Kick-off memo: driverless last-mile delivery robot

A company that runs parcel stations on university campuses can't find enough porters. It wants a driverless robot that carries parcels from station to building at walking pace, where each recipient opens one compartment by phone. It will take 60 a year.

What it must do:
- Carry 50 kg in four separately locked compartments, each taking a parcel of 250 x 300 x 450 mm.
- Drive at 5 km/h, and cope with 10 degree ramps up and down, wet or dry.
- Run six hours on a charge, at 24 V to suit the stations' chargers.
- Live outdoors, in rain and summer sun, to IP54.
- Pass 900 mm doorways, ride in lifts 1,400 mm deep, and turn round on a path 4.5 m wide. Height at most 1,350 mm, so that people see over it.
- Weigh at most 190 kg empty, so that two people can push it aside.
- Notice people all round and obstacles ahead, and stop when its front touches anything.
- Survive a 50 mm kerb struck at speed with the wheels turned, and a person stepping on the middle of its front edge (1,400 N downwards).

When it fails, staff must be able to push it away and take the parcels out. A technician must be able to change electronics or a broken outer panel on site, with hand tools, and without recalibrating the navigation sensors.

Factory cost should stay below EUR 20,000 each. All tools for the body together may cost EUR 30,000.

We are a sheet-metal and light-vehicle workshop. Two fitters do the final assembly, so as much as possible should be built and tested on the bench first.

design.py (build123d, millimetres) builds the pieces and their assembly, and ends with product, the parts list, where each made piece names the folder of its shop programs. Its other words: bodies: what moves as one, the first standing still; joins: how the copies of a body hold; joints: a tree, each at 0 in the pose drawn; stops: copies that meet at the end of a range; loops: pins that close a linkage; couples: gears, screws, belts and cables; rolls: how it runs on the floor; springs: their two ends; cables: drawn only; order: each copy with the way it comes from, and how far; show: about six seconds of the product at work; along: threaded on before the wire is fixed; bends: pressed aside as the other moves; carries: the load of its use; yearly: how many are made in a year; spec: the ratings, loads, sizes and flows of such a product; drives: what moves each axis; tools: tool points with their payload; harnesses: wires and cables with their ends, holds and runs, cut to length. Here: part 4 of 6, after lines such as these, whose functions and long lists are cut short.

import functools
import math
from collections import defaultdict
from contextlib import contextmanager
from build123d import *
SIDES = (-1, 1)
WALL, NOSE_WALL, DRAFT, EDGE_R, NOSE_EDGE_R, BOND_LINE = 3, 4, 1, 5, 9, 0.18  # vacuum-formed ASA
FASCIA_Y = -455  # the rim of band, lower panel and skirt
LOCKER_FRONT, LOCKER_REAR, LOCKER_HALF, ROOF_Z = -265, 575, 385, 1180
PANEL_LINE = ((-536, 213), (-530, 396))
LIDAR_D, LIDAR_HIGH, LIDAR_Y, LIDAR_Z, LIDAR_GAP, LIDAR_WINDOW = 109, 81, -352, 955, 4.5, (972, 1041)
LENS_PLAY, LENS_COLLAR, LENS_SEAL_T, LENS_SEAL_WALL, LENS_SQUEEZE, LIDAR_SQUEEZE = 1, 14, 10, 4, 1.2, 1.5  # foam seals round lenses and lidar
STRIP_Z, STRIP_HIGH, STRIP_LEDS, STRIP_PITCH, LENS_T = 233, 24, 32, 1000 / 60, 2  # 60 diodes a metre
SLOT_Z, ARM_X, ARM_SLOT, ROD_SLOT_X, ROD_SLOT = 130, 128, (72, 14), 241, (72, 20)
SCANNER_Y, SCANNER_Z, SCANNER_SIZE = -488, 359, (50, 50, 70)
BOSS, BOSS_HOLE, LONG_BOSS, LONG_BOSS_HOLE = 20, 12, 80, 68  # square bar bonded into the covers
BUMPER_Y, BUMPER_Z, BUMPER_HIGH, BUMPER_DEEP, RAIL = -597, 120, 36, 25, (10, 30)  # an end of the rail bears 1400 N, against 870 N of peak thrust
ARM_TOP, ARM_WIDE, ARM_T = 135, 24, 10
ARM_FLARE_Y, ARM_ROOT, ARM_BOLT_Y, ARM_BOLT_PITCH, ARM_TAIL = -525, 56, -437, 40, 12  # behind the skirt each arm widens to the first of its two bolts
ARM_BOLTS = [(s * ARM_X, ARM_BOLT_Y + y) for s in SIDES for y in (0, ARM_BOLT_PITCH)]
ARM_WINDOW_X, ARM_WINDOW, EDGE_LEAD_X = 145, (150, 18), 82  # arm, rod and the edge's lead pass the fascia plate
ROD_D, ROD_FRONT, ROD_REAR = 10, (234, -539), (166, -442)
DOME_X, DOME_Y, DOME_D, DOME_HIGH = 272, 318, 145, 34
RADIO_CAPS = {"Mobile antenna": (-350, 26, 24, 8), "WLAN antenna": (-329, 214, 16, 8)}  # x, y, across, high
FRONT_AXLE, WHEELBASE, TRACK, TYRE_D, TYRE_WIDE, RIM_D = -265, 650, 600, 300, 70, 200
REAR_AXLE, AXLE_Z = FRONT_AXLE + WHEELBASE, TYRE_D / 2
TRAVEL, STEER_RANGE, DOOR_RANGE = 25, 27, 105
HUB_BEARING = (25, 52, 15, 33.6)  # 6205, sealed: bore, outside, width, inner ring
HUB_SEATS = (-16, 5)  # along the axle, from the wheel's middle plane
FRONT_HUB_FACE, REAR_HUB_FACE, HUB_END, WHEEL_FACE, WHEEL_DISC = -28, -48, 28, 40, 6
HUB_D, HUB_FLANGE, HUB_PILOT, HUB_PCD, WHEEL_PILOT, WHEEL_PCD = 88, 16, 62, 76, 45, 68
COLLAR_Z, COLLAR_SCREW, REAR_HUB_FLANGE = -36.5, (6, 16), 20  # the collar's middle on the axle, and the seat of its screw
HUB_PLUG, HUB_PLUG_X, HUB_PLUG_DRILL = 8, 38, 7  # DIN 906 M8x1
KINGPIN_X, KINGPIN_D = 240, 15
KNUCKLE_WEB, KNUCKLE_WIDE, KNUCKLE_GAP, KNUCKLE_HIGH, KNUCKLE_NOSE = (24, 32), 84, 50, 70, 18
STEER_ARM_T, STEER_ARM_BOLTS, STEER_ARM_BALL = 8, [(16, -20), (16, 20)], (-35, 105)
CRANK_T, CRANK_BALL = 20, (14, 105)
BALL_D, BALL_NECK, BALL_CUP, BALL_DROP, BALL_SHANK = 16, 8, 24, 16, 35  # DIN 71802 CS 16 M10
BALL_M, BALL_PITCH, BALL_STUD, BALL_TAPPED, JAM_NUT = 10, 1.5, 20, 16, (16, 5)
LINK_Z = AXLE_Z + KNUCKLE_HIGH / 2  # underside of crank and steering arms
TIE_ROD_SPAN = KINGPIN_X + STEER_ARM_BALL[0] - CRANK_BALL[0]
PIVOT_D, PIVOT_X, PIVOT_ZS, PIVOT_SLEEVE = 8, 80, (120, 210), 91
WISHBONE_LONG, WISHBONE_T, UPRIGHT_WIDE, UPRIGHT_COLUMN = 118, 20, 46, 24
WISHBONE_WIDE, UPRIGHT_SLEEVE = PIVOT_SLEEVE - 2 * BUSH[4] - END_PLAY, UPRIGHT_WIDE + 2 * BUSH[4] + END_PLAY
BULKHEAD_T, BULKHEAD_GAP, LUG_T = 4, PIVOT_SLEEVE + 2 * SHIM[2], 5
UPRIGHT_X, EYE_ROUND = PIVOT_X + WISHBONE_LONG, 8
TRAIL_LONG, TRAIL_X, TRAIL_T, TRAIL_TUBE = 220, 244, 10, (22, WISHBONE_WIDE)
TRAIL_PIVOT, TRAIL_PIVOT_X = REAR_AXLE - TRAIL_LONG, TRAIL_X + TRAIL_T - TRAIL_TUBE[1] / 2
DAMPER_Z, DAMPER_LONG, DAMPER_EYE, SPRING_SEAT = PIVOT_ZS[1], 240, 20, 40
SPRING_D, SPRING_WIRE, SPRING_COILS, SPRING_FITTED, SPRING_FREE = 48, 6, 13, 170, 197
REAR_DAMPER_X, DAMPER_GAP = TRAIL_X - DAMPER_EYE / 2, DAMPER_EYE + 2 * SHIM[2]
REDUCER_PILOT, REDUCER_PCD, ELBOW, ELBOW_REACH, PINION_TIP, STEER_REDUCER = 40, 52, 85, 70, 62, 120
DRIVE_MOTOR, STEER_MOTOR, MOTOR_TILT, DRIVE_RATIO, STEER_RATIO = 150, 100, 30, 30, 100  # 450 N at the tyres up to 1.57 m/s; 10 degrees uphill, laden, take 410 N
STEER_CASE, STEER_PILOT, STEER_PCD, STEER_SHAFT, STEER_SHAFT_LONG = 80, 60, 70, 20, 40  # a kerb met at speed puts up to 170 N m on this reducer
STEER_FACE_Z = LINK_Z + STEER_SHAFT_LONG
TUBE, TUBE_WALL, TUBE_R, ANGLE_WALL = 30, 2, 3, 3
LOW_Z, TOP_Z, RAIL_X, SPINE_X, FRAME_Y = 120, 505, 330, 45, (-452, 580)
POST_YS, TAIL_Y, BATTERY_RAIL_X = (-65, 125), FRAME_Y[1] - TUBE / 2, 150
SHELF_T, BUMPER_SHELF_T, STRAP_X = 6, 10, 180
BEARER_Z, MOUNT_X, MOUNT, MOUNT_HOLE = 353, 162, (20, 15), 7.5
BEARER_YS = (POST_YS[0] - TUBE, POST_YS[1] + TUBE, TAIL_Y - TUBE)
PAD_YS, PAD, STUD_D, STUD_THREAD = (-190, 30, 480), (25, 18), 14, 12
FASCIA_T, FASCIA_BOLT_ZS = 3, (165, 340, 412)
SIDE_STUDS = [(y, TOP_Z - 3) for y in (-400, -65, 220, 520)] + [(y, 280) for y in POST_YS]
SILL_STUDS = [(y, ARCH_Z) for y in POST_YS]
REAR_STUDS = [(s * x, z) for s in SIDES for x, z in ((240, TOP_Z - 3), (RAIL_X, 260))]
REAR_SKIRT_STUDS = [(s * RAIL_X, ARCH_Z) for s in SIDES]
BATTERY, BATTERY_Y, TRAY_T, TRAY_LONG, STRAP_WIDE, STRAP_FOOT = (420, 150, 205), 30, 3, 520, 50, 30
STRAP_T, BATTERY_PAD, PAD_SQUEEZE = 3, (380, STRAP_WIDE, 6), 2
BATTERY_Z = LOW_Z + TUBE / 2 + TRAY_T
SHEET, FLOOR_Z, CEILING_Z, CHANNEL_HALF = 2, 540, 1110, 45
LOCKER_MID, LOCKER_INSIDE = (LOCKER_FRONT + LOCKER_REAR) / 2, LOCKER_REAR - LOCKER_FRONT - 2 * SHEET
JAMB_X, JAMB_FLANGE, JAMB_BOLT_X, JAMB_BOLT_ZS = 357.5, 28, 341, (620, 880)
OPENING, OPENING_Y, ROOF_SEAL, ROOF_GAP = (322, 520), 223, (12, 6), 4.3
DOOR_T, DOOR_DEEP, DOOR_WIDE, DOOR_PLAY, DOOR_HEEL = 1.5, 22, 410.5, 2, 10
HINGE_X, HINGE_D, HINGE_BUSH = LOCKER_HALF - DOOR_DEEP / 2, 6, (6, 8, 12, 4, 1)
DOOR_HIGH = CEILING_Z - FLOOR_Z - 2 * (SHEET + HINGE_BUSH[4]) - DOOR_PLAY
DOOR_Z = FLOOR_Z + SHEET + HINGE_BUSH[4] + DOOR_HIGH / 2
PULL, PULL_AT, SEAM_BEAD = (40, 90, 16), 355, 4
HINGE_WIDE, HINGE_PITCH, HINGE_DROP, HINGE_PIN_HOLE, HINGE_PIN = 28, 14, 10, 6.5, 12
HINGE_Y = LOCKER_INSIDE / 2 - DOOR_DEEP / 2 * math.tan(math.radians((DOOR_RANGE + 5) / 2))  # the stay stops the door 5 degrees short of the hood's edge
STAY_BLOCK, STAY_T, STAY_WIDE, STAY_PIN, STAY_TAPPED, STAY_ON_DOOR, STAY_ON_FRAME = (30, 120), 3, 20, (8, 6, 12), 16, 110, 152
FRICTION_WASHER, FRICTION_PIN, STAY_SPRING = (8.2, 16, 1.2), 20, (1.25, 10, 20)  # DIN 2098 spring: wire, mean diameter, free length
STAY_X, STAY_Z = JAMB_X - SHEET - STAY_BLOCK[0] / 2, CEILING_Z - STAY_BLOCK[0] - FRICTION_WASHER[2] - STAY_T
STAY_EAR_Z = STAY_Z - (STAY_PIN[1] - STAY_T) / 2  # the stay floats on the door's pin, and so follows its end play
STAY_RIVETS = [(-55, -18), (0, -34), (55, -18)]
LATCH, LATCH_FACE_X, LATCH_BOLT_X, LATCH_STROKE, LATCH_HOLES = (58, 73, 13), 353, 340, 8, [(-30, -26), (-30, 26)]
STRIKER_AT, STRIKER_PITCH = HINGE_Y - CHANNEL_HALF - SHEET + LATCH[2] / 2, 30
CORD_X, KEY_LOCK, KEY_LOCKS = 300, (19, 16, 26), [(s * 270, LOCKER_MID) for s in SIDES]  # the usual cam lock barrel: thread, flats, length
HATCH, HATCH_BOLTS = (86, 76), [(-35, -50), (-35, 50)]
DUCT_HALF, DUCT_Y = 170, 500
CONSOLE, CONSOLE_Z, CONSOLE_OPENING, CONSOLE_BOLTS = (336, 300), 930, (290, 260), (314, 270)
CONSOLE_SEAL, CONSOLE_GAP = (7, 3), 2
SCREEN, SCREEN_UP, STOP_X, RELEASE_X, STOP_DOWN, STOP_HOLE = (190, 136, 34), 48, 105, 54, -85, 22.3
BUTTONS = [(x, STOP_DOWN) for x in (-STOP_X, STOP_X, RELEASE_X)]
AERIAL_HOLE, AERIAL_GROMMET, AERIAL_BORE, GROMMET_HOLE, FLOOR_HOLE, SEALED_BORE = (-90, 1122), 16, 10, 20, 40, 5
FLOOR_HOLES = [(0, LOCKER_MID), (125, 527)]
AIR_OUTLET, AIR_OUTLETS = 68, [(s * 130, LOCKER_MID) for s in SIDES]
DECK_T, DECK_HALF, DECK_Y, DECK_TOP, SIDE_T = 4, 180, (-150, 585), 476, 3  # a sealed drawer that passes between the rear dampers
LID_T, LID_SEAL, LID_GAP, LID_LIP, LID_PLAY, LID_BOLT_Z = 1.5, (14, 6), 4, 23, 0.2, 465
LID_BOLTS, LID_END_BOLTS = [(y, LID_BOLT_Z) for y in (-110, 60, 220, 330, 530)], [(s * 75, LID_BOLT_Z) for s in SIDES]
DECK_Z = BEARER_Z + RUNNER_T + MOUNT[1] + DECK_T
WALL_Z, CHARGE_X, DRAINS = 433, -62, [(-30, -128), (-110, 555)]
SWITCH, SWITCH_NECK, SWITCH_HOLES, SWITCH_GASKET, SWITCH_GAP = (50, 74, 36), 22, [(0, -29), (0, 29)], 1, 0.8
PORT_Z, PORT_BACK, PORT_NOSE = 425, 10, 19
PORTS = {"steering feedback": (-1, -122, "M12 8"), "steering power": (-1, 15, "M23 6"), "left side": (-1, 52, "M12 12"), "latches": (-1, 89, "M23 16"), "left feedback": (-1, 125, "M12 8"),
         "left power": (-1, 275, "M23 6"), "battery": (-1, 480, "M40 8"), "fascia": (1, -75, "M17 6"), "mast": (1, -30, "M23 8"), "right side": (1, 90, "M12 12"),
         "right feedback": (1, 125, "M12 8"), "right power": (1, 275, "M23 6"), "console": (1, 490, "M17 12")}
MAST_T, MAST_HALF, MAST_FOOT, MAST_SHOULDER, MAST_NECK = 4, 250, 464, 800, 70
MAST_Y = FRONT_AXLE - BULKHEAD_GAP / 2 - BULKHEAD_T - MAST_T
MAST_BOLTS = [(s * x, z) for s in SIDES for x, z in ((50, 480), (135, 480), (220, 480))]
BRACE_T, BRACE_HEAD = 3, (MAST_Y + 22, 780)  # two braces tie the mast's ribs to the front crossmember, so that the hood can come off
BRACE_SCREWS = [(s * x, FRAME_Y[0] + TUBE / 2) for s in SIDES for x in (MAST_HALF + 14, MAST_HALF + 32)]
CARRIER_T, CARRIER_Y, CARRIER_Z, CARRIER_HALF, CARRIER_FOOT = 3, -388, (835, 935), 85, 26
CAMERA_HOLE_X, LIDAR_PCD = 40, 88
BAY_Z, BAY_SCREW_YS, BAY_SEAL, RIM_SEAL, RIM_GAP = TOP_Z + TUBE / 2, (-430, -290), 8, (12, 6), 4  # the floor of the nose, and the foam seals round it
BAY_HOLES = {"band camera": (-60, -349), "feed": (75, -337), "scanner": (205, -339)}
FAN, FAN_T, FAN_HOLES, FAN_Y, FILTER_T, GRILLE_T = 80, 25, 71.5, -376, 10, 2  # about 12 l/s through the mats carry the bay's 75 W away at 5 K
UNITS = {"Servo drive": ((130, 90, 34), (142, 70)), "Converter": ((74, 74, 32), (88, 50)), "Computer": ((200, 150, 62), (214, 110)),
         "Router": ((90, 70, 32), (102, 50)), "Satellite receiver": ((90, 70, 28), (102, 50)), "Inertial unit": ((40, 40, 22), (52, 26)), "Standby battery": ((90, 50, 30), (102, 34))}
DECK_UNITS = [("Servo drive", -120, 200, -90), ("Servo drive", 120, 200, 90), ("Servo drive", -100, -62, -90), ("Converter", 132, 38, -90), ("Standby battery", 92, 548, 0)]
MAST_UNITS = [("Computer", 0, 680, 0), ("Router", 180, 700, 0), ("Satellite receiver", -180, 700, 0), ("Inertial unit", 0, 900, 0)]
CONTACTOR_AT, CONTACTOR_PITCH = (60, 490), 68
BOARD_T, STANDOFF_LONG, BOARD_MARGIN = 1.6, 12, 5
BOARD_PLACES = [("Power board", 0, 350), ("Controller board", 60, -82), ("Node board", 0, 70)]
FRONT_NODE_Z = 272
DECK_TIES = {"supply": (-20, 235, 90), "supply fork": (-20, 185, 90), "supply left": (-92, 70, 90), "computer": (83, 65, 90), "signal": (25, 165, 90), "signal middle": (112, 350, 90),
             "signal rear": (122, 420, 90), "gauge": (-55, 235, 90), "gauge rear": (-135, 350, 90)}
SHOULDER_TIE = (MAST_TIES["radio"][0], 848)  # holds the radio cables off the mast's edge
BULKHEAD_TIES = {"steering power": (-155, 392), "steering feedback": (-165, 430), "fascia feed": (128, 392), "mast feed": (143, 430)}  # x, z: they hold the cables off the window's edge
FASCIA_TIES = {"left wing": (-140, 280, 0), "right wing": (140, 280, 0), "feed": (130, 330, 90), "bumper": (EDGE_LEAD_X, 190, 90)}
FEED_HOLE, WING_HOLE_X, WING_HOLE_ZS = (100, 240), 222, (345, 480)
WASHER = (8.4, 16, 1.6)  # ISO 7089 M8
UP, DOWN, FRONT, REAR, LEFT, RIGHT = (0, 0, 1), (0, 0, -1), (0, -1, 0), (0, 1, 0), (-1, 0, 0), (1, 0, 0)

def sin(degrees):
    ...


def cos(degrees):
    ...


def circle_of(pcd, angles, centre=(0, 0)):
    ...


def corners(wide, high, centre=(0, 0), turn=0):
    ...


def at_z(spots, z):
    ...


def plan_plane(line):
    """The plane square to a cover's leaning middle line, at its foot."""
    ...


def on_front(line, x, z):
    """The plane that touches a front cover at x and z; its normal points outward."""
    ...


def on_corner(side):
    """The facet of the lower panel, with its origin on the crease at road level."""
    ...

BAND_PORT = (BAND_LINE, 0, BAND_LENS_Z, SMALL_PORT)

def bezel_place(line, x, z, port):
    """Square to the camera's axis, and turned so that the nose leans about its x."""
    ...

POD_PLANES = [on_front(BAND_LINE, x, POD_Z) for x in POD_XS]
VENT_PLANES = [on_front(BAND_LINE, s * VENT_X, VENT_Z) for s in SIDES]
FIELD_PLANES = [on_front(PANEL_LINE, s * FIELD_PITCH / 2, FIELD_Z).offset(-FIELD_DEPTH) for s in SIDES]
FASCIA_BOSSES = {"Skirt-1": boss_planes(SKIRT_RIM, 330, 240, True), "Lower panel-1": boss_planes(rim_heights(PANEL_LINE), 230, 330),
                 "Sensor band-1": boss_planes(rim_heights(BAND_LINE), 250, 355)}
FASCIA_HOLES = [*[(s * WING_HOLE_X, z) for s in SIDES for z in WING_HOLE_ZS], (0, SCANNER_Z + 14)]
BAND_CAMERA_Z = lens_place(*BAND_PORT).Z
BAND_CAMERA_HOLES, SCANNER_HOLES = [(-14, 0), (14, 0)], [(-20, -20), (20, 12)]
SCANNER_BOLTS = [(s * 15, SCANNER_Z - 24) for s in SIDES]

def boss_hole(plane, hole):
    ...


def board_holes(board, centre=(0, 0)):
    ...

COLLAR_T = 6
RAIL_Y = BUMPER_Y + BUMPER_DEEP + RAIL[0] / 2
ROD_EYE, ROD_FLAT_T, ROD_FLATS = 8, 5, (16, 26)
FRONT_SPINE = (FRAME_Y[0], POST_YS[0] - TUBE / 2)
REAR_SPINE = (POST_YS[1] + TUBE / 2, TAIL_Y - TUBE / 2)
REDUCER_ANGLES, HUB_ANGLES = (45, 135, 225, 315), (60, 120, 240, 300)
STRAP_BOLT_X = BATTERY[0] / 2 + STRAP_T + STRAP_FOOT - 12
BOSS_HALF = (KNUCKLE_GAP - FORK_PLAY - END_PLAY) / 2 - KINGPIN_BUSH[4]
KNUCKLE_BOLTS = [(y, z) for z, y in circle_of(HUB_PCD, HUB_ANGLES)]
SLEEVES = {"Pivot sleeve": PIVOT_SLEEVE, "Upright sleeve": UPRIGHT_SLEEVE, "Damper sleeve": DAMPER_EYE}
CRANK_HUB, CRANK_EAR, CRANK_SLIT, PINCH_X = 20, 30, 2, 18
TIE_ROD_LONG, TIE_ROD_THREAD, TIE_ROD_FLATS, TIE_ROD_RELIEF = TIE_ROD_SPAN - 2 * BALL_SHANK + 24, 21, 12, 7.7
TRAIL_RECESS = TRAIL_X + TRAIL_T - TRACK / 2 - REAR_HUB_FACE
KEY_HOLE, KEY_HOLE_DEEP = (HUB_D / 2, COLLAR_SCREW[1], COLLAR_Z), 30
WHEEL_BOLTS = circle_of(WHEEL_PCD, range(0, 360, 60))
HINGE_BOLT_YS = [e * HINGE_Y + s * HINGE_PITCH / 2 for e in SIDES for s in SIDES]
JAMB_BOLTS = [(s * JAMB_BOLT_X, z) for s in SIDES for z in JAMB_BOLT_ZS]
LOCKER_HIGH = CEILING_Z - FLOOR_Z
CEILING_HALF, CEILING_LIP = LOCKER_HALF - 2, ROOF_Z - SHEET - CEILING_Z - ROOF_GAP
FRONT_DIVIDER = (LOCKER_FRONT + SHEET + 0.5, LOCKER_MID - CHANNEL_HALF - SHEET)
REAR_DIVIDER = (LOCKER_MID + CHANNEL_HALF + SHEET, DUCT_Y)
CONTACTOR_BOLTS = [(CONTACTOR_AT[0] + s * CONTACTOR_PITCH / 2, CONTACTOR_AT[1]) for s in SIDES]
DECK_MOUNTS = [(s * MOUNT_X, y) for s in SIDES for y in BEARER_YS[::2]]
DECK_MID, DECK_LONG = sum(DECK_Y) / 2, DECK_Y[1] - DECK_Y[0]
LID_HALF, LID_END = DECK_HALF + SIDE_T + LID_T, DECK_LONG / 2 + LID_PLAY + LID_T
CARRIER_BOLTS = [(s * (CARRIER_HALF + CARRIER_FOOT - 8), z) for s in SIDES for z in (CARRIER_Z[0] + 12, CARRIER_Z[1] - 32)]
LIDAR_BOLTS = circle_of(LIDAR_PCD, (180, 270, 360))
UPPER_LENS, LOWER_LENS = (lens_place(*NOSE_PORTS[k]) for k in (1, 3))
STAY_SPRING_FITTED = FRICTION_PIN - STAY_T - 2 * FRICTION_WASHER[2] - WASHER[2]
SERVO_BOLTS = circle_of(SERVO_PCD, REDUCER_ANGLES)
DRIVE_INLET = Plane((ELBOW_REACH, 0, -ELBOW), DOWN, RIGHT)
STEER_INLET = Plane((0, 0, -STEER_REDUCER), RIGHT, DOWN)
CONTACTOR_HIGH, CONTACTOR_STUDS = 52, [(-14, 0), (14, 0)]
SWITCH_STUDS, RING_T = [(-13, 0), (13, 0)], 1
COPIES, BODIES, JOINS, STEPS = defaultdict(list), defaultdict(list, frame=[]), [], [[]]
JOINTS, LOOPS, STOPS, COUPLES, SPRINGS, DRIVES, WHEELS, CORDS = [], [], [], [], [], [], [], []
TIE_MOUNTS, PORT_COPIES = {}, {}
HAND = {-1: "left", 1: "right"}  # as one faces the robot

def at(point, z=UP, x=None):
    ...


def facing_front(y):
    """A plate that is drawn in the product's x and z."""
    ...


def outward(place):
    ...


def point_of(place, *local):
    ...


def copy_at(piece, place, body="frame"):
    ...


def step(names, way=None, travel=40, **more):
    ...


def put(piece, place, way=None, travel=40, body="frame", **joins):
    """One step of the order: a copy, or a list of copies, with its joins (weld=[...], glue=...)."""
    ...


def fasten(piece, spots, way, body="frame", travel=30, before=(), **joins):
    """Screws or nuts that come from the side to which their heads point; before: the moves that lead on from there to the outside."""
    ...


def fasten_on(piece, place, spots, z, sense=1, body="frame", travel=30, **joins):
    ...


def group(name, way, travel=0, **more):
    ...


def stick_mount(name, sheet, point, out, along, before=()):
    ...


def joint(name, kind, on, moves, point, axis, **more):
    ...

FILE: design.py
def weld_frame():
    low = put("Low crossmember", Pos(0, POST_YS[0], LOW_Z))
    rails = put("Battery rail", [at((s * BATTERY_RAIL_X, BATTERY_Y, LOW_Z), UP, REAR) for s in SIDES], UP, weld=low)
    lows = [low, put("Low crossmember", Pos(0, POST_YS[1], LOW_Z), UP, weld=rails)]
    spines = put("Front spine", [at((s * SPINE_X, sum(FRONT_SPINE) / 2, LOW_Z), UP, REAR) for s in SIDES], UP, weld=low)
    tails = put("Rear spine", [at((s * SPINE_X, sum(REAR_SPINE) / 2, LOW_Z), UP, REAR) for s in SIDES], UP, weld=lows[1])
    lows.append(put("Tail crossmember", Pos(0, TAIL_Y, LOW_Z), UP, weld=tails))
    trough = put("Battery tray", Pos(0, BATTERY_Y, LOW_Z + TUBE / 2), UP, weld=rails)
    fasten("Clinch nut M6", [(s * STRAP_BOLT_X, BATTERY_Y, BATTERY_Z - TRAY_T) for s in SIDES], DOWN, press=trough)
    put("Arm lug", [at((s * TRAIL_PIVOT_X + e * (BULKHEAD_GAP + LUG_T) / 2, TRAIL_PIVOT, AXLE_Z), RIGHT, REAR) for s in SIDES for e in SIDES], UP, 60, weld=lows[1])
    bulkheads = [put("Bulkhead", facing_front(FRONT_AXLE - BULKHEAD_GAP / 2), UP, 80, weld=spines)]
    shelf = put("Steering shelf", Pos(0, FRONT_AXLE, STEER_FACE_Z - SHELF_T), REAR, weld=bulkheads)
    bulkheads.append(put("Bulkhead", facing_front(FRONT_AXLE + BULKHEAD_GAP / 2 + BULKHEAD_T), UP, 420, weld=[*spines, shelf]))
    bumper_shelf = put("Bumper shelf", Pos(0, ARM_BOLT_Y, LOW_Z + TUBE / 2), UP, weld=spines)
    posts = [put("Post", [at((s * RAIL_X, y, (LOW_Z + TOP_Z) / 2), RIGHT, UP) for s in SIDES], UP, weld=member) for y, member in zip((*POST_YS, TAIL_Y), lows)]
    bearers = [put("Deck bearer", at((0, y + heel * TUBE / 2, BEARER_Z), DOWN, (heel, 0, 0)), UP, 200, weld=pair) for y, heel, pair in zip(BEARER_YS, (1, -1, 1), posts)]
    put("Deck runner", [at((s * MOUNT_X, sum(BEARER_YS[::2]) / 2, BEARER_Z), UP, (s, 0, 0)) for s in SIDES], UP, 200, weld=bearers)
    tops = [put("Side rail", at((s * RAIL_X, sum(FRAME_Y) / 2, TOP_Z), DOWN, REAR), UP, weld=[*bulkheads, *(pair[k] for pair in posts)]) for k, s in enumerate(SIDES)]
    crosses = put("Top crossmember", [at((0, y, TOP_Z), way, RIGHT) for y, way in ((FRAME_Y[0] + TUBE / 2, DOWN), (REAR_AXLE, UP), (TAIL_Y, UP))], UP, weld=tops)
    put("Fascia strap", [at((s * STRAP_X, FRAME_Y[0] + LUG_T, 0), FRONT, RIGHT) for s in SIDES], FRONT, weld=[bumper_shelf, crosses[0]])
    put("Damper lug", [at((s * REAR_DAMPER_X + e * (DAMPER_GAP + LUG_T) / 2, REAR_AXLE, DAMPER_Z + DAMPER_LONG), RIGHT, DOWN) for s in SIDES for e in SIDES], DOWN, weld=crosses[1])
    for k, side in enumerate(SIDES):
        put("Body pad", [Pos(side * RAIL_X, y, TOP_Z + TUBE / 2) for y in PAD_YS], UP, weld=tops[k])
        for y, z in SIDE_STUDS + SILL_STUDS:
            put("Side stud", at((side * (RAIL_X + TUBE / 2), y, z), (side, 0, 0)), (side, 0, 0), weld=tops[k] if z > TOP_Z - TUBE else posts[POST_YS.index(y)][k])
    for x, z in REAR_STUDS + REAR_SKIRT_STUDS:
        put("Rear stud", at((x, FRAME_Y[1], z), REAR), REAR, weld=crosses[2] if z > TOP_Z - TUBE else posts[2][x > 0])


def fit_bearing(size, place, way, housing, outer_body, inner_body):
    rings = [copy_at(f"Bearing {size} outer", place, outer_body), copy_at(f"Bearing {size} inner", place, inner_body)]
    step(rings, way, 60)
    JOINS.append([rings[0], housing, "press"])
    return rings[1]


def fit_hub(end, place, carrier, wheel):
    """Housing, two bearings, seal and live axle, locked by a slotted nut."""
    out = outward(place)
    inward = tuple(-v for v in out)
    with group(f"{wheel} hub", out, 60):
        housing = put(f"{end} hub", place, body=carrier)
        inner = [fit_bearing(6205, place * Pos(0, 0, HUB_SEATS[1]), out, housing, carrier, wheel)]
        put("Shaft seal", place * Pos(0, 0, HUB_END - 7), out, body=carrier, press=housing)
        shaft = put(f"{end} axle", place, out, 90, wheel, press=inner)
        put("Hub spacer", place * Pos(0, 0, HUB_SEATS[0] + HUB_BEARING[2]), inward, 60, wheel)
        JOINS.append([fit_bearing(6205, place * Pos(0, 0, HUB_SEATS[0]), inward, housing, carrier, wheel), shaft, "press"])
        fasten_on("Axle nut", place, [(0, 0)], HUB_SEATS[0], -1, wheel, 45)
        if end == "Rear":  # the collar goes on slack, and is drawn up once the hub sits on the reducer
            with group(f"{wheel} collar", inward, 40):
                put("Axle collar", place * Pos(0, 0, COLLAR_Z), body=wheel, clamp=shaft)
                fasten("Cap screw M6x16", [(place * Pos(*COLLAR_SCREW, COLLAR_Z)).position], tuple(place.x_axis.direction), wheel)
    joint(wheel, "hinge", carrier, wheel, place.position, RIGHT)


def fit_gear_motor(kind, place, inlet, carrier, driven, axis_name, ratio, way, travel):
    """Reducer and servo motor; the rotor follows the joint."""
    rotor_body, motor_place = f"{axis_name} rotor", place * inlet.location * Rot(180, 0, 0)
    back = outward(place * inlet.location)
    with group(f"{axis_name} gear motor", way, travel):
        case, output, sun = copy_at(f"{kind} reducer", place, carrier), copy_at(f"{kind} reducer output", place, driven), copy_at(f"{kind} reducer input", motor_place, rotor_body)
        step([case, output, sun])
        motor, rotor = copy_at(f"{kind} motor", motor_place, carrier), copy_at(f"{kind} rotor", motor_place, rotor_body)
        step([motor, rotor], back)
        fasten_on("Cap screw M5x16", motor_place, SERVO_BOLTS, -8, -1, carrier)
    joint(rotor_body, "hinge", carrier, rotor_body, motor_place.position, back)
    COUPLES.append({"follows": rotor_body, "drive": axis_name, "ratio": ratio, "between": [sun, output], "unit": True})
    return [motor, rotor]


def fit_damper(name, foot, axis, carrier, way=None):
    body, rod = f"{name} damper", f"{name} damper rod"
    place, head = at(foot, UP, RIGHT if axis == REAR else REAR), (*foot[:2], foot[2] + DAMPER_LONG)
    parts = [copy_at("Damper body", place, body), copy_at("Damper rod", place, rod), copy_at("Damper spring", place * Pos(0, 0, SPRING_SEAT), body)]
    step(parts, way)
    joint(f"{name} damper eye", "hinge", carrier, body, foot, axis)
    joint(f"{name} damper stroke", "slide", body, rod, foot, UP, range=[-TRAVEL, TRAVEL])
    LOOPS.append({"between": [rod, "frame"], "at": head, "axis": axis})
    STOPS.extend({"joint": f"{name} damper stroke", "at": s * TRAVEL, "between": parts[:2]} for s in SIDES)
    SPRINGS.append({"copy": parts[2], "from": [body, point_of(place, 0, 0, SPRING_SEAT)], "to": [rod, point_of(place, 0, 0, SPRING_SEAT + SPRING_FITTED)]})


def fit_sleeve(piece, point, way, body="frame"):
    put(piece, at(Vector(point) - Vector(way) * (SLEEVES[piece] / 2), way), way, SLEEVES[piece] + 10, body)


def fit_bolt(point, way, grip, long, body="frame", before=()):
    """A pivot's screw and its nut, centred on the point."""
    fasten(f"Cap screw M8x{long}", [Vector(point) + Vector(way) * (grip / 2)], way, body, long + 2)
    fasten("Lock nut M8", [Vector(point) - Vector(way) * (grip / 2)], tuple(-v for v in way), body, 20, before)


def fit_pivot(point, way, gap, plate, long, mouth, before=()):
    """Clamps a sleeve between two welded plates. It goes in with 1 mm to spare, and the shims follow through the fork's mouth."""
    put("Pivot shim", [at(Vector(point) - Vector(way) * (e * gap / 2), Vector(way) * e) for e in SIDES], mouth, 25)
    fit_bolt(point, way, gap + 2 * plate, long, before=before)


def fit_front_corner(side):
    name, out, inward = f"front {HAND[side]}", (side, 0, 0), (-side, 0, 0)
    upright, knuckle, wheel = (f"{name} {part}" for part in ("upright", "knuckle", "wheel"))
    place = at((side * KINGPIN_X, FRONT_AXLE, AXLE_Z), UP, out)
    arms = [f"{name} {level} wishbone" for level in ("lower", "upper")]
    eyes, head = [Vector(side * UPRIGHT_X, FRONT_AXLE, z) for z in PIVOT_ZS], Vector(side * UPRIGHT_X, FRONT_AXLE, DAMPER_Z + DAMPER_LONG)
    for body, z in zip(arms, PIVOT_ZS):
        pivot = (side * PIVOT_X, FRONT_AXLE, z)
        with group(body, out, 200):
            arm = put("Wishbone", at(pivot, UP, out), body=body)
            for e in SIDES:
                fasten("Pivot bush", [Vector(pivot) + Vector(0, e * WISHBONE_WIDE / 2)], (0, e, 0), body, 18, press=arm)
            fit_sleeve("Pivot sleeve", pivot, FRONT)
        fit_pivot(pivot, FRONT, BULKHEAD_GAP, BULKHEAD_T, 110, out)
        joint(body, "hinge", "frame", body, pivot, REAR)
    joint(upright, "hinge", arms[0], upright, eyes[0], REAR)
    LOOPS.append({"between": [upright, arms[1]], "at": tuple(eyes[1]), "axis": REAR})
    joint(f"{name} kingpin", "hinge", upright, knuckle, place.position, UP)
    with group(upright, out, 200):
        post = put("Upright", place, body=upright)
        for e in SIDES:
            fasten_on("Kingpin bush", place, [(0, 0)], e * BOSS_HALF, e, upright, press=post)
            fasten("Pivot bush", [eye + Vector(0, e * UPRIGHT_WIDE / 2) for eye in eyes], (0, e, 0), upright, 18, press=post)
        put("Kingpin sleeve", place * Pos(0, 0, -KNUCKLE_GAP / 2), UP, 90, knuckle)
        with group(knuckle, out, 70):
            put("Knuckle", place, body=knuckle)
            fit_hub("Front", at((side * TRACK / 2, FRONT_AXLE, AXLE_Z), out, UP), knuckle, wheel)
            fasten("Cap screw M6x20", [(place * Pos(KNUCKLE_WEB[0], y, z)).position for y, z in KNUCKLE_BOLTS], inward, knuckle)
        put("Kingpin", place * Pos(0, 0, -KNUCKLE_HIGH / 2), DOWN, 110, knuckle)
        top = KNUCKLE_HIGH / 2 + STEER_ARM_T
        put("Steering arm", at((side * KINGPIN_X, FRONT_AXLE, LINK_Z + STEER_ARM_T / 2), (0, 0, side), out), UP, 60, knuckle)
        fasten_on("Cap screw M6x16", place, STEER_ARM_BOLTS, top, 1, knuckle)
        fasten_on("Washer M12", place, [(0, 0)], top, 1, knuckle)
        fasten_on("Lock nut M12", place, [(0, 0)], top + 2.5, 1, knuckle)
        fit_damper(name, tuple(eyes[1]), REAR, arms[1], UP)
        for eye, body in zip(eyes, arms):
            fit_sleeve("Upright sleeve", eye, FRONT, body)
        fit_sleeve("Pivot sleeve", head, FRONT)
        for e in SIDES:
            fasten("Damper spacer", [head + Vector(0, e * DAMPER_EYE / 2)], (0, e, 0), travel=40)
    for eye, body in zip(eyes, arms):
        for e in SIDES:
            fasten("Washer M8", [eye + Vector(0, e * WISHBONE_WIDE / 2)], (0, e, 0), body)
        fit_bolt(eye, FRONT, WISHBONE_WIDE + 2 * WASHER[2], 110, body)
    fit_pivot(head, FRONT, BULKHEAD_GAP, BULKHEAD_T, 110, out)


def fit_steering_drive():
    place = at((0, FRONT_AXLE, STEER_FACE_Z), DOWN, REAR)
    joint("steering", "hinge", "frame", "crank", place.position, UP, range=[-STEER_RANGE, STEER_RANGE])
    motor = fit_gear_motor("Steering", place, STEER_INLET, "frame", "crank", "steering", STEER_RATIO, UP, 350)
    DRIVES.append({"joint": "steering", "by": motor, "rated": 50, "peak": 100, "speed": 45})
    fasten_on("Cap screw M6x16", place, circle_of(STEER_PCD, REDUCER_ANGLES), SHELF_T)
    put("Steering crank", at((0, FRONT_AXLE, LINK_Z), UP, FRONT), [(0, 0, -24), (0, 100, 0)], body="crank")
    for name, (x, z) in BULKHEAD_TIES.items():
        stick_mount(name, "Bulkhead-2", (x, FRONT_AXLE + BULKHEAD_GAP / 2 + BULKHEAD_T, z), REAR, LEFT, [(0, 0, 200)])
    fasten("End washer", [(0, FRONT_AXLE, LINK_Z)], DOWN, "crank", 90)
    fasten("Cap screw M6x12", [(0, FRONT_AXLE, LINK_Z - 2)], DOWN, "crank", 90)
    fasten("Cap screw M8x35", [(CRANK_HUB, FRONT_AXLE - PINCH_X, LINK_Z + CRANK_T / 2)], RIGHT, "crank", 90)


def fit_tie_rod(side):
    body, knuckle = f"{HAND[side]} tie rod", f"front {HAND[side]} knuckle"
    balls = [Vector(side * (CRANK_BALL[0] + k * TIE_ROD_SPAN), FRONT_AXLE + CRANK_BALL[1], LINK_Z - BALL_DROP) for k in (0, 1)]
    with group(body, DOWN, 22):
        put("Tie rod", at((balls[0] + balls[1]) / 2 - Vector(TIE_ROD_LONG / 2, 0, 0), RIGHT), body=body)
        for ball, toward, holder in zip(balls, (side, -side), ("crank", knuckle)):
            nut, cup, stud = ("Jam nut M10", "Ball socket", "Ball stud") if toward > 0 else ("Left-hand nut M10", "Left-hand ball socket", "Left-hand ball stud")
            fasten(nut, [ball + Vector(toward * (BALL_SHANK + JAM_NUT[1]), 0, 0)], (-toward, 0, 0), body)
            step([copy_at(cup, at(ball, UP, (toward, 0, 0)), body), copy_at(stud, at(ball), holder)], (-toward, 0, 0))
    fasten("Lock nut M10", [balls[1] + Vector(0, 0, BALL_DROP + STEER_ARM_T)], UP, knuckle)
    joint(body, "ball", "crank", body, balls[0], RIGHT)
    LOOPS.append({"between": [body, knuckle], "type": "ball", "at": tuple(balls[1])})


def fit_rear_corner(side):
    name, out, inward = f"rear {HAND[side]}", (side, 0, 0), (-side, 0, 0)
    arm, wheel, lean = f"{name} arm", f"{name} wheel", (0, -cos(MOTOR_TILT), sin(MOTOR_TILT))
    place, outer = at((side * TRAIL_X, REAR_AXLE, AXLE_Z), out, lean), TRAIL_X + TRAIL_T
    joint(arm, "hinge", "frame", arm, (side * TRAIL_X, TRAIL_PIVOT, AXLE_Z), RIGHT)
    foot, head = ((side * REAR_DAMPER_X, REAR_AXLE, z) for z in (DAMPER_Z, DAMPER_Z + DAMPER_LONG))
    pivot = (side * TRAIL_PIVOT_X, TRAIL_PIVOT, AXLE_Z)
    with group(f"{name} damper", DOWN, 370):
        fit_damper(name, foot, RIGHT, arm)
        fit_sleeve("Damper sleeve", foot, out, arm)
        fit_sleeve("Damper sleeve", head, out)
    fit_pivot(head, out, DAMPER_GAP, LUG_T, 45, REAR, [(0, -40, 0), (0, 0, 120)])
    with group(arm, [(0, 20, 0), (0, 0, -220)]):
        plate = put(f"{HAND[side].title()} arm", at(place.position, out, (0, side, 0)), body=arm)
        boss = put("Pivot tube", at((side * outer, TRAIL_PIVOT, AXLE_Z), inward), inward, body=arm, weld=plate)
        put("Arm gusset", at((side * TRAIL_X, TRAIL_PIVOT + TRAIL_TUBE[0] / 2, AXLE_Z), (0, 0, -side), inward), UP, body=arm, weld=[plate, boss])
        for x, way in ((outer, out), (outer - TRAIL_TUBE[1], inward)):
            fasten("Pivot bush", [(side * x, TRAIL_PIVOT, AXLE_Z)], way, arm, press=boss)
        fit_sleeve("Pivot sleeve", pivot, out)
        motor = fit_gear_motor("Drive", place, DRIVE_INLET, arm, wheel, wheel, DRIVE_RATIO, inward, 100)
        fasten_on("Cap screw M5x16", place, circle_of(REDUCER_PCD, REDUCER_ANGLES), TRAIL_T - TRAIL_RECESS, 1, arm)
        fit_hub("Rear", at((side * TRACK / 2, REAR_AXLE, AXLE_Z), out, lean), arm, wheel)
        fasten_on("Cap screw M6x20", place, circle_of(HUB_PCD, HUB_ANGLES), 0, -1, arm)
        hub = COPIES["Rear hub"][-1]
        fasten("Hub plug", [(hub * Pos(HUB_PLUG_X, *KEY_HOLE[1:])).position], lean, arm)
        fasten_on("Axle cap", hub, [(0, 0)], WHEEL_FACE + WHEEL_DISC, 1, wheel, press=f"Rear axle-{len(COPIES['Rear axle'])}")
    fit_pivot(pivot, out, BULKHEAD_GAP, LUG_T, 120, UP)
    for piece, lift in (("Washer M8", 0), ("Cap screw M8x30", WASHER[2])):
        fasten(piece, [(side * (TRAIL_X - DAMPER_EYE - lift), REAR_AXLE, DAMPER_Z)], inward, arm, 40)
    DRIVES.append({"joint": wheel, "by": motor, "rated": 34, "peak": 65, "speed": 600, "brake": True})


def fit_wheel(end, side):
    body, out = f"{end.lower()} {HAND[side]} wheel", (side, 0, 0)
    place = COPIES[f"{end} axle"][side > 0]
    tyre = copy_at("Tyre", place, body)
    step([copy_at("Rim", place, body), tyre], out, 120)
    fasten_on("Cap screw M8x16", place, WHEEL_BOLTS, WHEEL_FACE + WHEEL_DISC, 1, body)
    WHEELS.append([body, tyre])


def fit_units(plate, units):
    for name, x, y, turn in units:
        place = plate * Pos(x, y) * Rot(0, 0, turn)
        put(name, place, outward(plate))
        fasten_on("Cap screw M4x8", place, corners(*UNITS[name][1]), 3)


def fit_board(name, place, plate):
    """place is the far face of the plate, where the standoffs begin."""
    fasten_on("Standoff M3x12", place, board_holes(name), 0, press=plate)
    put(name, place * Pos(0, 0, STANDOFF_LONG), outward(place))
    fasten_on("Button screw M3x6", place, board_holes(name), STANDOFF_LONG + BOARD_T)


def fit_port(name, plug, point, out, wall):
    PORT_COPIES[name] = put(f"Socket {plug}", at(point, out, UP), tuple(-v for v in out), 25)
    fasten(f"Socket nut {plug[:3]}", [Vector(point) + Vector(out) * wall], out)


def fit_battery():
    """Slides in from the side, between the posts."""
    for name, y in (("spine front", 310), ("spine rear", 360)):
        stick_mount(name, "Rear spine-1", (-SPINE_X, y, LOW_Z + TUBE / 2), UP, REAR, [(SPINE_X, 0, 0), (0, 0, -100)])
    with group("battery", LEFT, 620):
        strap = put("Battery strap", Pos(0, BATTERY_Y, BATTERY_Z))
        put("Battery pad", Pos(0, BATTERY_Y, BATTERY_Z + BATTERY[2] - PAD_SQUEEZE), FRONT, 60, glue=strap)
        put("Battery", Pos(0, BATTERY_Y, BATTERY_Z), DOWN, 220)
    for side in SIDES:
        fasten("Cap screw M6x10", [(side * STRAP_BOLT_X, BATTERY_Y, BATTERY_Z + STRAP_T)], UP, before=[(side * 160, 0, 0)])


def fit_deck():
    """The drawer is wired and closed on the bench; four screws from below and its plugs free it again."""
    top, wall = Pos(0, 0, DECK_Z), DECK_Y[1] - DECK_T
    with group("deck", REAR, 800):
        deck = put("Deck", top)
        cheeks = [put(f"{HAND[s].title()} deck side", at((s * (DECK_HALF + SIDE_T / 2), 0, 0), RIGHT, REAR), (s, 0, 0), weld=deck) for s in SIDES]
        for side, cheek in zip(SIDES, cheeks):
            fasten("Clinch nut M4", [(side * DECK_HALF, y, z) for y, z in LID_BOLTS], (-side, 0, 0), press=cheek)
        for end in SIDES:
            fasten("Clinch nut M4", [(x, DECK_MID + end * (DECK_LONG / 2 - DECK_T), z) for x, z in LID_END_BOLTS], (0, -end, 0), press=deck)
        fasten_on("Clinch nut M6", top, DECK_MOUNTS, 0, press=deck)
        fasten_on("Rubber mount", top, DECK_MOUNTS, -DECK_T, -1)
        for name, (side, y, plug) in PORTS.items():
            fit_port(name, plug, (side * DECK_HALF, y, PORT_Z), (side, 0, 0), SIDE_T)
        for name, (x, y, turn) in DECK_TIES.items():
            stick_mount(name, deck, (x, y, DECK_Z), UP, (cos(turn), sin(turn), 0))
        with group("main switch", FRONT, 40):
            seat = at((0, wall - SWITCH_GAP, WALL_Z), REAR, LEFT)
            put("Switch gasket", seat, REAR, glue=put("Main switch", seat))
        fasten("Button screw M5x12", [(x, DECK_Y[1], WALL_Z + z) for x, z in SWITCH_HOLES], REAR)
        put("Charge socket", at((CHARGE_X, DECK_Y[1], WALL_Z), REAR), REAR)
        fasten("Thin nut M20", [(CHARGE_X, wall, WALL_Z)], FRONT)
        fasten_on("Drain", top, DRAINS, -DECK_T, -1)
        for name, x, y in BOARD_PLACES:
            fit_board(name, Pos(x, y, DECK_Z - DECK_T), deck)
        fit_units(top, DECK_UNITS)
        put("Contactor", top * Pos(*CONTACTOR_AT), UP)
        fasten_on("Cap screw M4x8", top, CONTACTOR_BOLTS, 3)
        fasten_on("Lock nut M6", COPIES["Main switch"][0], SWITCH_STUDS, -SWITCH[2] - RING_T, -1, travel=15)
        fasten_on("Lock nut M6", COPIES["Contactor"][0], CONTACTOR_STUDS, CONTACTOR_HIGH + RING_T)
        with group("lid", UP, 40):
            lid = put("Deck lid", Pos(0, DECK_MID, DECK_TOP + LID_GAP))
            put("Lid seal", Pos(0, DECK_MID, DECK_TOP + LID_GAP - LID_SEAL[1]), DOWN, glue=lid)
        for side in SIDES:
            fasten("Cap screw M4x8", [(side * LID_HALF, y, z) for y, z in LID_BOLTS], (side, 0, 0))
            fasten("Cap screw M4x10", [(x, DECK_MID + side * LID_END, z) for x, z in LID_END_BOLTS], (0, side, 0))
    fasten("Cap screw M6x12", at_z(DECK_MOUNTS, BEARER_Z - ANGLE_WALL), DOWN)


def fit_hinge_nuts(sheet, z):
    for side in SIDES:
        fasten("Clinch nut M4", [(side * (CEILING_HALF - SHEET), LOCKER_MID + y, z) for y in HINGE_BOLT_YS], (-side, 0, 0), press=sheet)


def fit_locker():
    middle = FLOOR_Z + LOCKER_HIGH / 2
    with group("locker", UP, 100):
        floor = put("Locker floor", Pos(0, LOCKER_MID, FLOOR_Z))
        fit_hinge_nuts(floor, FLOOR_Z - HINGE_DROP)
        walls = put("Channel wall", [at((0, LOCKER_MID + e * (CHANNEL_HALF + SHEET / 2), middle), FRONT, RIGHT) for e in SIDES], UP, weld=floor)
        for e, wall in zip(SIDES, walls):
            fasten("Clinch nut M5", [(s * (LATCH_BOLT_X + u), LOCKER_MID + e * CHANNEL_HALF, DOOR_Z + v) for s in SIDES for u, v in HATCH_BOLTS], (0, -e, 0), press=wall)
        duct = put("Console duct", Pos(0, DUCT_Y, FLOOR_Z), UP, weld=floor)
        dividers = [put(name, at((0, sum(span) / 2, middle), RIGHT, REAR), UP, 600, weld=[floor, *ends]) for name, span, ends in (("Front divider", FRONT_DIVIDER, walls[:1]), ("Rear divider", REAR_DIVIDER, [walls[1], duct]))]
        jambs = [at((s * JAMB_X, LOCKER_MID, middle), (s, 0, 0), (0, s, 0)) for s in SIDES]
        frames, blocks = [], []
        for side, place in zip(SIDES, jambs):
            with group(f"{HAND[side]} door frame", outward(place), 160):
                frames.append(put("Door frame", place, weld=[floor, *walls]))
                for e in SIDES:
                    blocks.append(put("Stay block", at((side * STAY_X, LOCKER_MID + e * (HINGE_Y - STAY_ON_FRAME), CEILING_Z - STAY_BLOCK[0] / 2), (-side, 0, 0), (0, side, 0)), (-side, 0, 0), weld=frames[-1]))
                    fasten("Clinch nut M5", [(side * JAMB_BOLT_X, LOCKER_MID + e * (LOCKER_INSIDE / 2 - SHEET), z) for z in JAMB_BOLT_ZS], (0, -e, 0), press=frames[-1])
        ceiling = put("Locker ceiling", Pos(0, LOCKER_MID, CEILING_Z), UP, weld=[*frames, *blocks, *walls, *dividers, duct])
        fit_hinge_nuts(ceiling, CEILING_Z + HINGE_DROP)
        for frame, place in zip(frames, jambs):
            for e, sheet in zip(SIDES, (floor, ceiling)):
                bead = copy_at("Seam bead", at((place * Pos(0, e * LOCKER_HIGH / 2)).position, (0, 0, -e), outward(place)))
                step([bead], in_place="poured")
                JOINS.extend([bead, other, "glue"] for other in (frame, sheet))
            put("Door seal", [place * Pos(e * OPENING_Y, 0) for e in SIDES], outward(place), glue=frame)
        put("Roof seal", [at((s * CEILING_HALF, LOCKER_MID, CEILING_Z + CEILING_LIP), UP, (s, 0, 0)) for s in SIDES], UP, glue=ceiling)
        for bar, place in zip(blocks, COPIES["Stay block"]):
            fasten("Friction washer", [place.position - Vector(0, 0, STAY_BLOCK[0] / 2)], DOWN, glue=bar)
        stick_mount("duct", duct, (FLOOR_HOLES[1][0], DUCT_Y + SHEET, 700), REAR, UP)
        stick_mount("riser", walls[0], (0, LOCKER_MID - CHANNEL_HALF, 700), REAR, UP, [(170, 0, 0), (0, 0, 450)])
        for side in SIDES:
            stick_mount(f"{HAND[side]} latches", walls[0], (side * 170, LOCKER_MID - CHANNEL_HALF, DOOR_Z), REAR, RIGHT, [(0, 0, 320)])
        put("Release lock", [at(spot, DOWN, RIGHT) for spot in at_z(KEY_LOCKS, FLOOR_Z - SHEET)], DOWN)
        fasten("Release lock nut", at_z(KEY_LOCKS, FLOOR_Z), UP, travel=LOCKER_HIGH + 80)
        fasten("Floor grommet", at_z(FLOOR_HOLES, FLOOR_Z), UP, snap=floor)
        fasten("Fan filter", at_z(AIR_OUTLETS, FLOOR_Z - SHEET), DOWN, glue=floor)
    for side in SIDES:
        fasten("Button screw M8x16", [(side * RAIL_X, y, FLOOR_Z) for y in PAD_YS], UP, travel=60, before=[(side * 100, 0, 0)])


def fit_latch(side, end):
    """Goes in on its plate, from the compartment; returns its joint, its case and its bolt."""
    bolt = f"{'rear' if end > 0 else 'front'} {HAND[side]} latch"
    lock = at((side * LATCH_BOLT_X, LOCKER_MID + end * (HINGE_Y - STRIKER_AT), DOOR_Z), (0, -side, 0), (side, 0, 0))
    latch = [copy_at("Latch case", lock), copy_at("Latch bolt", lock, bolt)]
    face = LOCKER_MID + end * (CHANNEL_HALF + 2 * SHEET)
    with group(bolt, [(0, end * 40, 0), (side * 140, 0, 0)]):
        put("Latch plate", at((side * LATCH_BOLT_X, face - end * SHEET / 2, DOOR_Z), (0, -side, 0), (side, 0, 0)))
        step(latch, (0, -end, 0))
        fasten("Button screw M4x12", [(side * (LATCH_BOLT_X + u), face, DOOR_Z + v) for u, v in LATCH_HOLES], (0, end, 0))
    fasten("Button screw M5x8", [(side * (LATCH_BOLT_X + u), face, DOOR_Z + v) for u, v in HATCH_BOLTS], (0, end, 0), before=[(side * 100, 0, 0)])
    joint(bolt, "slide", "frame", bolt, lock.position, UP, range=[0, LATCH_STROKE])
    # the manual release's steel-sheathed Bowden cable runs inside the latch channel to that side's lock: staff can open a dead robot, and nothing can be hooked from outside
    x, y = KEY_LOCKS[side > 0]
    ends = (side * CORD_X, lock.position.Y, DOOR_Z - LATCH[1] / 2), (x, y + end * 3, FLOOR_Z - SHEET + KEY_LOCK[2])
    CORDS.append({"d": 3, "finish": "stainless steel", "through": [["frame", point, DOWN] for point in ends]})
    STOPS.extend({"joint": bolt, "at": stroke, "between": latch} for stroke in (0, LATCH_STROKE))
    DRIVES.append({"joint": bolt, "by": latch, "rated": 5, "peak": 12, "speed": 100})
    return bolt, *latch


def fit_door(side, end, latch, bolt):
    """The door goes straight in from the side with both hinge brackets on it, and with its latch drawn back."""
    body, out = f"{'rear' if end > 0 else 'front'} {HAND[side]} door", (side, 0, 0)
    x, y = side * HINGE_X, LOCKER_MID + end * HINGE_Y
    place = at((x, y, DOOR_Z), out, (0, -end, 0))
    stay, (pin, post) = f"{body} stay", (Vector(side * STAY_X, y - end * u, STAY_Z) for u in (STAY_ON_DOOR, STAY_ON_FRAME))
    with group(body, out, 80, aside={bolt: (0, 0, LATCH_STROKE)}):
        liner = put("Door liner", place * Pos(0, 0, -DOOR_DEEP / 2), body=body)
        striker = put("Striker", place * Pos(STRIKER_AT, 0, -DOOR_DEEP / 2), (-side, 0, 0), body=body)
        fasten_on("Rivet 4x3.5", place, [(STRIKER_AT, s * STRIKER_PITCH / 2) for s in SIDES], DOOR_T - DOOR_DEEP / 2, 1, body)
        foot = at((side * (HINGE_X - DOOR_DEEP / 2), pin.Y, STAY_EAR_Z), (-side, 0, 0), (0, -side, 0))
        put("Stay bracket", foot, (-side, 0, 0), body=body)
        fasten_on("Rivet 4x4.5", foot, STAY_RIVETS, STAY_T, 1, body)
        door = put("Door", place, out, body=body, weld=liner)
        put("Door pull", place * Pos(PULL_AT, 0, DOOR_DEEP / 2), out, body=body, snap=door)
        link = put("Door stay", at(pin, UP, (0, -end, 0)), UP, 20, stay)
        fasten("Stay screw", [(pin.X, pin.Y, STAY_EAR_Z + STAY_PIN[1])], UP, body)
        fasten("Lock nut M6", [(pin.X, pin.Y, STAY_EAR_Z - STAY_T)], DOWN, body, 15)
        for e in SIDES:
            fasten("Hinge bush", [(x, y, DOOR_Z + e * DOOR_HIGH / 2)], (0, 0, e), body, press=door)
            with group(f"{body} {'upper' if e > 0 else 'lower'} hinge", (0, 0, e), 30):
                seat = at((x, y, CEILING_Z if e > 0 else FLOOR_Z), (0, 0, -e), out)
                put("Hinge pin", seat, (0, 0, e), press=put("Hinge bracket", seat))
    fasten("Button screw M4x8", [(side * (CEILING_HALF + SHEET), u, z) for u, z in corners(HINGE_PITCH, LOCKER_HIGH + 2 * HINGE_DROP, (y, FLOOR_Z + LOCKER_HIGH / 2))], out)
    with group(f"{stay} screw", DOWN, 40):
        head = Vector(post.X, post.Y, CEILING_Z - STAY_BLOCK[0] - FRICTION_PIN)
        peg_screw = put("Long stay screw", at(head, DOWN))
        put("Stay spring", at(head), UP)
        put("Washer M8", at(head + Vector(0, 0, STAY_SPRING_FITTED)), UP)
        put("Friction washer", at(post, DOWN), UP)
    joint(body, "hinge", "frame", body, place.position, (0, 0, side * end), range=[0, DOOR_RANGE], after={latch: LATCH_STROKE}, holds_by=[striker, bolt])
    joint(stay, "hinge", body, stay, pin, UP)
    LOOPS.append({"between": [stay, "frame"], "type": "slot", "at": tuple(post), "axis": UP, "along": (0, -end, 0)})
    STOPS.append({"joint": body, "at": DOOR_RANGE, "between": [link, peg_screw]})


CONSOLE_PLACE = at((0, LOCKER_REAR, CONSOLE_Z), REAR, LEFT)
PANEL_PLACE = CONSOLE_PLACE * Pos(0, 0, CONSOLE_GAP)

def fit_hood():
    # the hood's laps on floor and door frames are bedded on a butyl bead, which isn't drawn
    with group("hood", UP, 680):
        hood = put("Hood", Pos(0, LOCKER_MID, ROOF_Z))
        fasten_on("Clinch nut M5", CONSOLE_PLACE, corners(*CONSOLE_BOLTS), -SHEET, -1, press=hood)
        fasten("Locker grommet", [(AERIAL_HOLE[0], LOCKER_FRONT, AERIAL_HOLE[1])], FRONT, snap=hood)
        stick_mount("front wall", hood, (AERIAL_HOLE[0], LOCKER_FRONT, 1040), FRONT, UP)
        for name, y in (("roof front", -40), ("roof rear", 200)):
            stick_mount(name, hood, (AERIAL_HOLE[0], y, ROOF_Z - SHEET), DOWN, REAR)
        fasten("Satellite antenna", [(s * DOME_X, DOME_Y, ROOF_Z) for s in SIDES], UP)
        fasten("Thin nut M16", [(s * DOME_X, DOME_Y, ROOF_Z - SHEET) for s in SIDES], DOWN)
        for name, (x, y, *_) in RADIO_CAPS.items():
            fasten(name, [(x, y, ROOF_Z)], UP)
            fasten("Thin nut M10", [(x, y, ROOF_Z - SHEET)], DOWN)
    for y, way in ((LOCKER_FRONT, FRONT), (LOCKER_REAR, REAR)):
        fasten("Button screw M5x8", [(x, y, z) for x, z in JAMB_BOLTS], way)
    with group("console", REAR, 60):
        panel = put("Console panel", PANEL_PLACE)
        put("Console seal", PANEL_PLACE * Pos(0, 0, -CONSOLE_SEAL[1]), FRONT, glue=panel)
        put("Console spacer", [CONSOLE_PLACE * Pos(*spot) for spot in corners(*CONSOLE_BOLTS)], FRONT, glue=panel)
        put("Screen", PANEL_PLACE * Pos(0, SCREEN_UP, SHEET), REAR)
        fasten_on("Button screw M3x6", PANEL_PLACE, corners(SCREEN[0] + 14, SCREEN[1] - 20, (0, SCREEN_UP)), 0, -1)
        put("Stop button", [PANEL_PLACE * Pos(*spot, SHEET) for spot in BUTTONS[:2]], REAR, 60)
        put("Release button", PANEL_PLACE * Pos(*BUTTONS[2], SHEET), REAR, 60)
        fasten_on("Button nut", PANEL_PLACE, BUTTONS, 0, -1, travel=60)
        put("Speaker", PANEL_PLACE * Pos(0, STOP_DOWN), FRONT, glue=panel)
    fasten_on("Button screw M5x8", PANEL_PLACE, corners(*CONSOLE_BOLTS), SHEET)


MAST_PLACE = facing_front(MAST_Y)


def fit_bay_floor():
    # the slot round the mast and the lap on the hood get a butyl bead, which isn't drawn
    top, fan, guard = Pos(0, 0, BAY_Z + SHEET), Pos(0, FAN_Y, BAY_Z - FAN_T), -FILTER_T - GRILLE_T
    with group("bay floor", UP, 60):
        floor = put("Bay floor", Pos(0, 0, BAY_Z))
        fasten_on("Clinch nut M4", top, corners(FAN_HOLES, FAN_HOLES, (0, FAN_Y)), 0, press=floor)
        fasten_on("Bay grommet", top, BAY_HOLES.values(), 0, snap=floor)
        put("Bay seal", top, UP, glue=floor)
        put("Fan", fan, DOWN)  # it blows up along the computer's fins
        with group("fan guard", DOWN, 30):
            put("Fan guard", fan * Pos(0, 0, guard))
            put("Fan filter", fan * Pos(0, 0, -FILTER_T), UP)
        fasten_on("Cap screw M4x45", fan, corners(FAN_HOLES, FAN_HOLES), guard, -1, travel=50)
    fasten_on("Tapping screw 4.2x13", top, [(s * RAIL_X, y) for s in SIDES for y in BAY_SCREW_YS], 0)


def fit_mast():
    with group("mast", UP, 80):
        put("Mast", MAST_PLACE)
        put("Lidar", Pos(0, LIDAR_Y, LIDAR_Z), UP)
        fasten_on("Cap screw M4x10", Pos(0, LIDAR_Y, LIDAR_Z), LIDAR_BOLTS, -MAST_T, -1)
        fit_units(MAST_PLACE, MAST_UNITS)
        stick_mount("mast shoulder", "Mast-1", point_of(MAST_PLACE, *SHOULDER_TIE, 0), FRONT, UP)
        with group("cameras", FRONT, 100):
            put("Camera carrier", MAST_PLACE * Pos(0, sum(CARRIER_Z) / 2))
            for name, spot in (("Upper camera", UPPER_LENS), ("Lower camera", LOWER_LENS)):
                put(name, at((0, CARRIER_Y, spot.Z), FRONT, RIGHT), FRONT)
                fasten("Cap screw M4x10", [(s * CAMERA_HOLE_X, CARRIER_Y + CARRIER_T, spot.Z) for s in SIDES], REAR)
        fasten_on("Cap screw M4x8", MAST_PLACE, CARRIER_BOLTS, CARRIER_T)
    fasten_on("Cap screw M6x16", MAST_PLACE, MAST_BOLTS, 0)
    fasten_on("Lock nut M6", MAST_PLACE, MAST_BOLTS, -MAST_T - BULKHEAD_T, -1, travel=15)
    for side in SIDES:
        put(f"{HAND[side].title()} mast brace", at((side * MAST_HALF, 0, 0), RIGHT, REAR), UP)
        fasten("Cap screw M6x16", [(side * (MAST_HALF + BRACE_T), *BRACE_HEAD)], (side, 0, 0))
        fasten("Lock nut M6", [(side * (MAST_HALF - MAST_T), *BRACE_HEAD)], (-side, 0, 0), travel=15)
    fasten_on("Tapping screw 4.2x13", Pos(0, 0, BAY_Z + SHEET + BRACE_T), BRACE_SCREWS, 0)


def bond_bosses(cover):
    """A jig holds the bosses by their holes, and the glue takes up what the formed wall is off."""
    put("Cover boss", FASCIA_BOSSES[cover], REAR, glue=cover)


def fit_fascia():
    # the rims of band and lower panel are bedded on a butyl bead, which keeps the node board dry and isn't drawn
    back = FASCIA_Y + FASCIA_T
    with group("fascia", FRONT, 100):
        plate = put("Fascia plate", facing_front(back))
        fasten("Clinch nut M5", [(s * STRAP_X, FASCIA_Y, z) for s in SIDES for z in FASCIA_BOLT_ZS], FRONT, press=plate)
        fasten("Clinch nut M4", [(x, back, z) for x, z in SCANNER_BOLTS], REAR, press=plate)
        fit_port("front node", "M12 4", (FEED_HOLE[0], FASCIA_Y, FEED_HOLE[1]), REAR, FASCIA_T)
        for name, (x, z, turn) in FASCIA_TIES.items():
            stick_mount(name, plate, (x, back if turn else FASCIA_Y, z), REAR if turn else FRONT, (cos(turn), 0, sin(turn)))
        fit_board("Node board", at((0, back, FRONT_NODE_Z), FRONT, RIGHT), plate)
        with group("scanner", FRONT, 40):
            put("Scanner bracket", Pos(0, FASCIA_Y, SCANNER_Z))
            put("Scanner", Pos(0, SCANNER_Y, SCANNER_Z), UP)
            fasten_on("Button screw M3x6", Pos(0, SCANNER_Y, SCANNER_Z), SCANNER_HOLES, -SHEET, -1)
            put("Scanner collar", Pos(0, SCANNER_Y, PANEL_LINE[1][1] - WALL + 2.3 - COLLAR_T), UP, 50, glue="Scanner-1")
        fasten("Cap screw M4x8", [(x, FASCIA_Y - SHEET, z) for x, z in SCANNER_BOLTS], FRONT)
        put("Band camera", at((0, FASCIA_Y, BAND_CAMERA_Z), FRONT, RIGHT), FRONT)
        fasten("Button screw M3x8", [(x, back, BAND_CAMERA_Z) for x, _ in BAND_CAMERA_HOLES], REAR)
        fasten_on("Fascia grommet", facing_front(FASCIA_Y), FASCIA_HOLES[:-1], 0, snap=plate)
        with group("skirt", FRONT, 80):
            bond_bosses(put("Skirt", Location()))
        with group("lower panel", FRONT, 80):
            panel = put("Lower panel", Location())
            strip = Plane(on_front(PANEL_LINE, 0, STRIP_Z).origin, RIGHT, plan_plane(PANEL_LINE).z_dir)
            put("Light strip", strip, REAR, 100, glue=panel)
            put("Strip lens", strip, FRONT, glue=panel)
            for side in SIDES:
                put(f"{HAND[side].title()} lamp board", on_corner(side).offset(-WALL - BOARD_T), REAR, 100, glue=panel)
                for name in ("Running lens", "Amber lens"):
                    put(name, on_corner(side).offset(LENS_T / 2).location * Rot(0, 90 - 90 * side, 0), FRONT, glue=panel)
            for plane in FIELD_PLANES:
                put("Sonar probe", plane, outward(plane.location), snap=panel)
            bond_bosses(panel)
        with group("band", FRONT, 80):
            band = put("Sensor band", Location())
            for plane in POD_PLANES:
                behind = tuple(-v for v in outward(plane.location))
                put("Twin sonar", plane.offset(-WALL), behind, 90, glue=put("Sonar tape", plane.offset(-WALL), behind, 90, glue=band))
                put("Sonar pod", plane, outward(plane.location), glue=band)  # shims round the two barrels centre it while the glue sets
            eye = bezel_place(*BAND_PORT)
            put("Small lens seal", eye.offset(-LENS_COLLAR), REAR, 90, glue=put("Lens collar", eye, REAR, 90, glue=band))
            for plane in VENT_PLANES:
                put("Breather", plane, outward(plane.location), snap=band)
            bond_bosses(band)
        fasten("Button screw M5x12", [(x, back, z) for planes in FASCIA_BOSSES.values() for x, z in (boss_hole(p, BOSS_HOLE) for p in planes)], REAR)
    fasten("Button screw M5x12", [(s * STRAP_X, back + LUG_T, z) for s in SIDES for z in FASCIA_BOLT_ZS], REAR)
    fasten_on("Fascia grommet", facing_front(back), FASCIA_HOLES[-1:], 0, -1, snap=plate)


def fit_bumper():
    level = ARM_TOP - ROD_FLAT_T / 2
    stick_mount("bumper shelf", "Bumper shelf-1", (EDGE_LEAD_X, ARM_BOLT_Y, ARM_TOP), DOWN, FRONT)
    for side in SIDES:
        along = Vector(side * (ROD_REAR[0] - ROD_FRONT[0]), ROD_REAR[1] - ROD_FRONT[1]).normalized()
        put("Bumper rod", at((side * ROD_FRONT[0], ROD_FRONT[1], level), UP, along), tuple(-along), 160)
    fasten("Cap screw M5x10", [(s * ROD_REAR[0], ROD_REAR[1], ARM_TOP - ROD_FLAT_T) for s in SIDES], DOWN)
    with group("bumper", FRONT, 180):
        rail = put("Bumper rail", Pos(0, RAIL_Y, BUMPER_Z))
        put("Bumper arm", [at((s * ARM_X, ARM_BOLT_Y, ARM_TOP - ARM_T / 2), (0, 0, s), (s, 0, 0)) for s in SIDES], REAR, weld=rail)
        put("Bumper lug", [at((s * ROD_FRONT[0], ROD_FRONT[1], ARM_TOP - ROD_FLAT_T - LUG_T / 2), (0, 0, s), (s, 0, 0)) for s in SIDES], REAR, weld=rail)
        put("Bumper edge", Pos(0, RAIL_Y, BUMPER_Z), FRONT, glue=rail)
    fasten("Cap screw M8x35", at_z(ARM_BOLTS, ARM_TOP - ARM_T), DOWN, travel=40)
    fasten("Lock nut M8", at_z(ARM_BOLTS, ARM_TOP + BUMPER_SHELF_T), UP)
    fasten("Cap screw M5x10", [(s * ROD_FRONT[0], ROD_FRONT[1], ARM_TOP) for s in SIDES], UP)
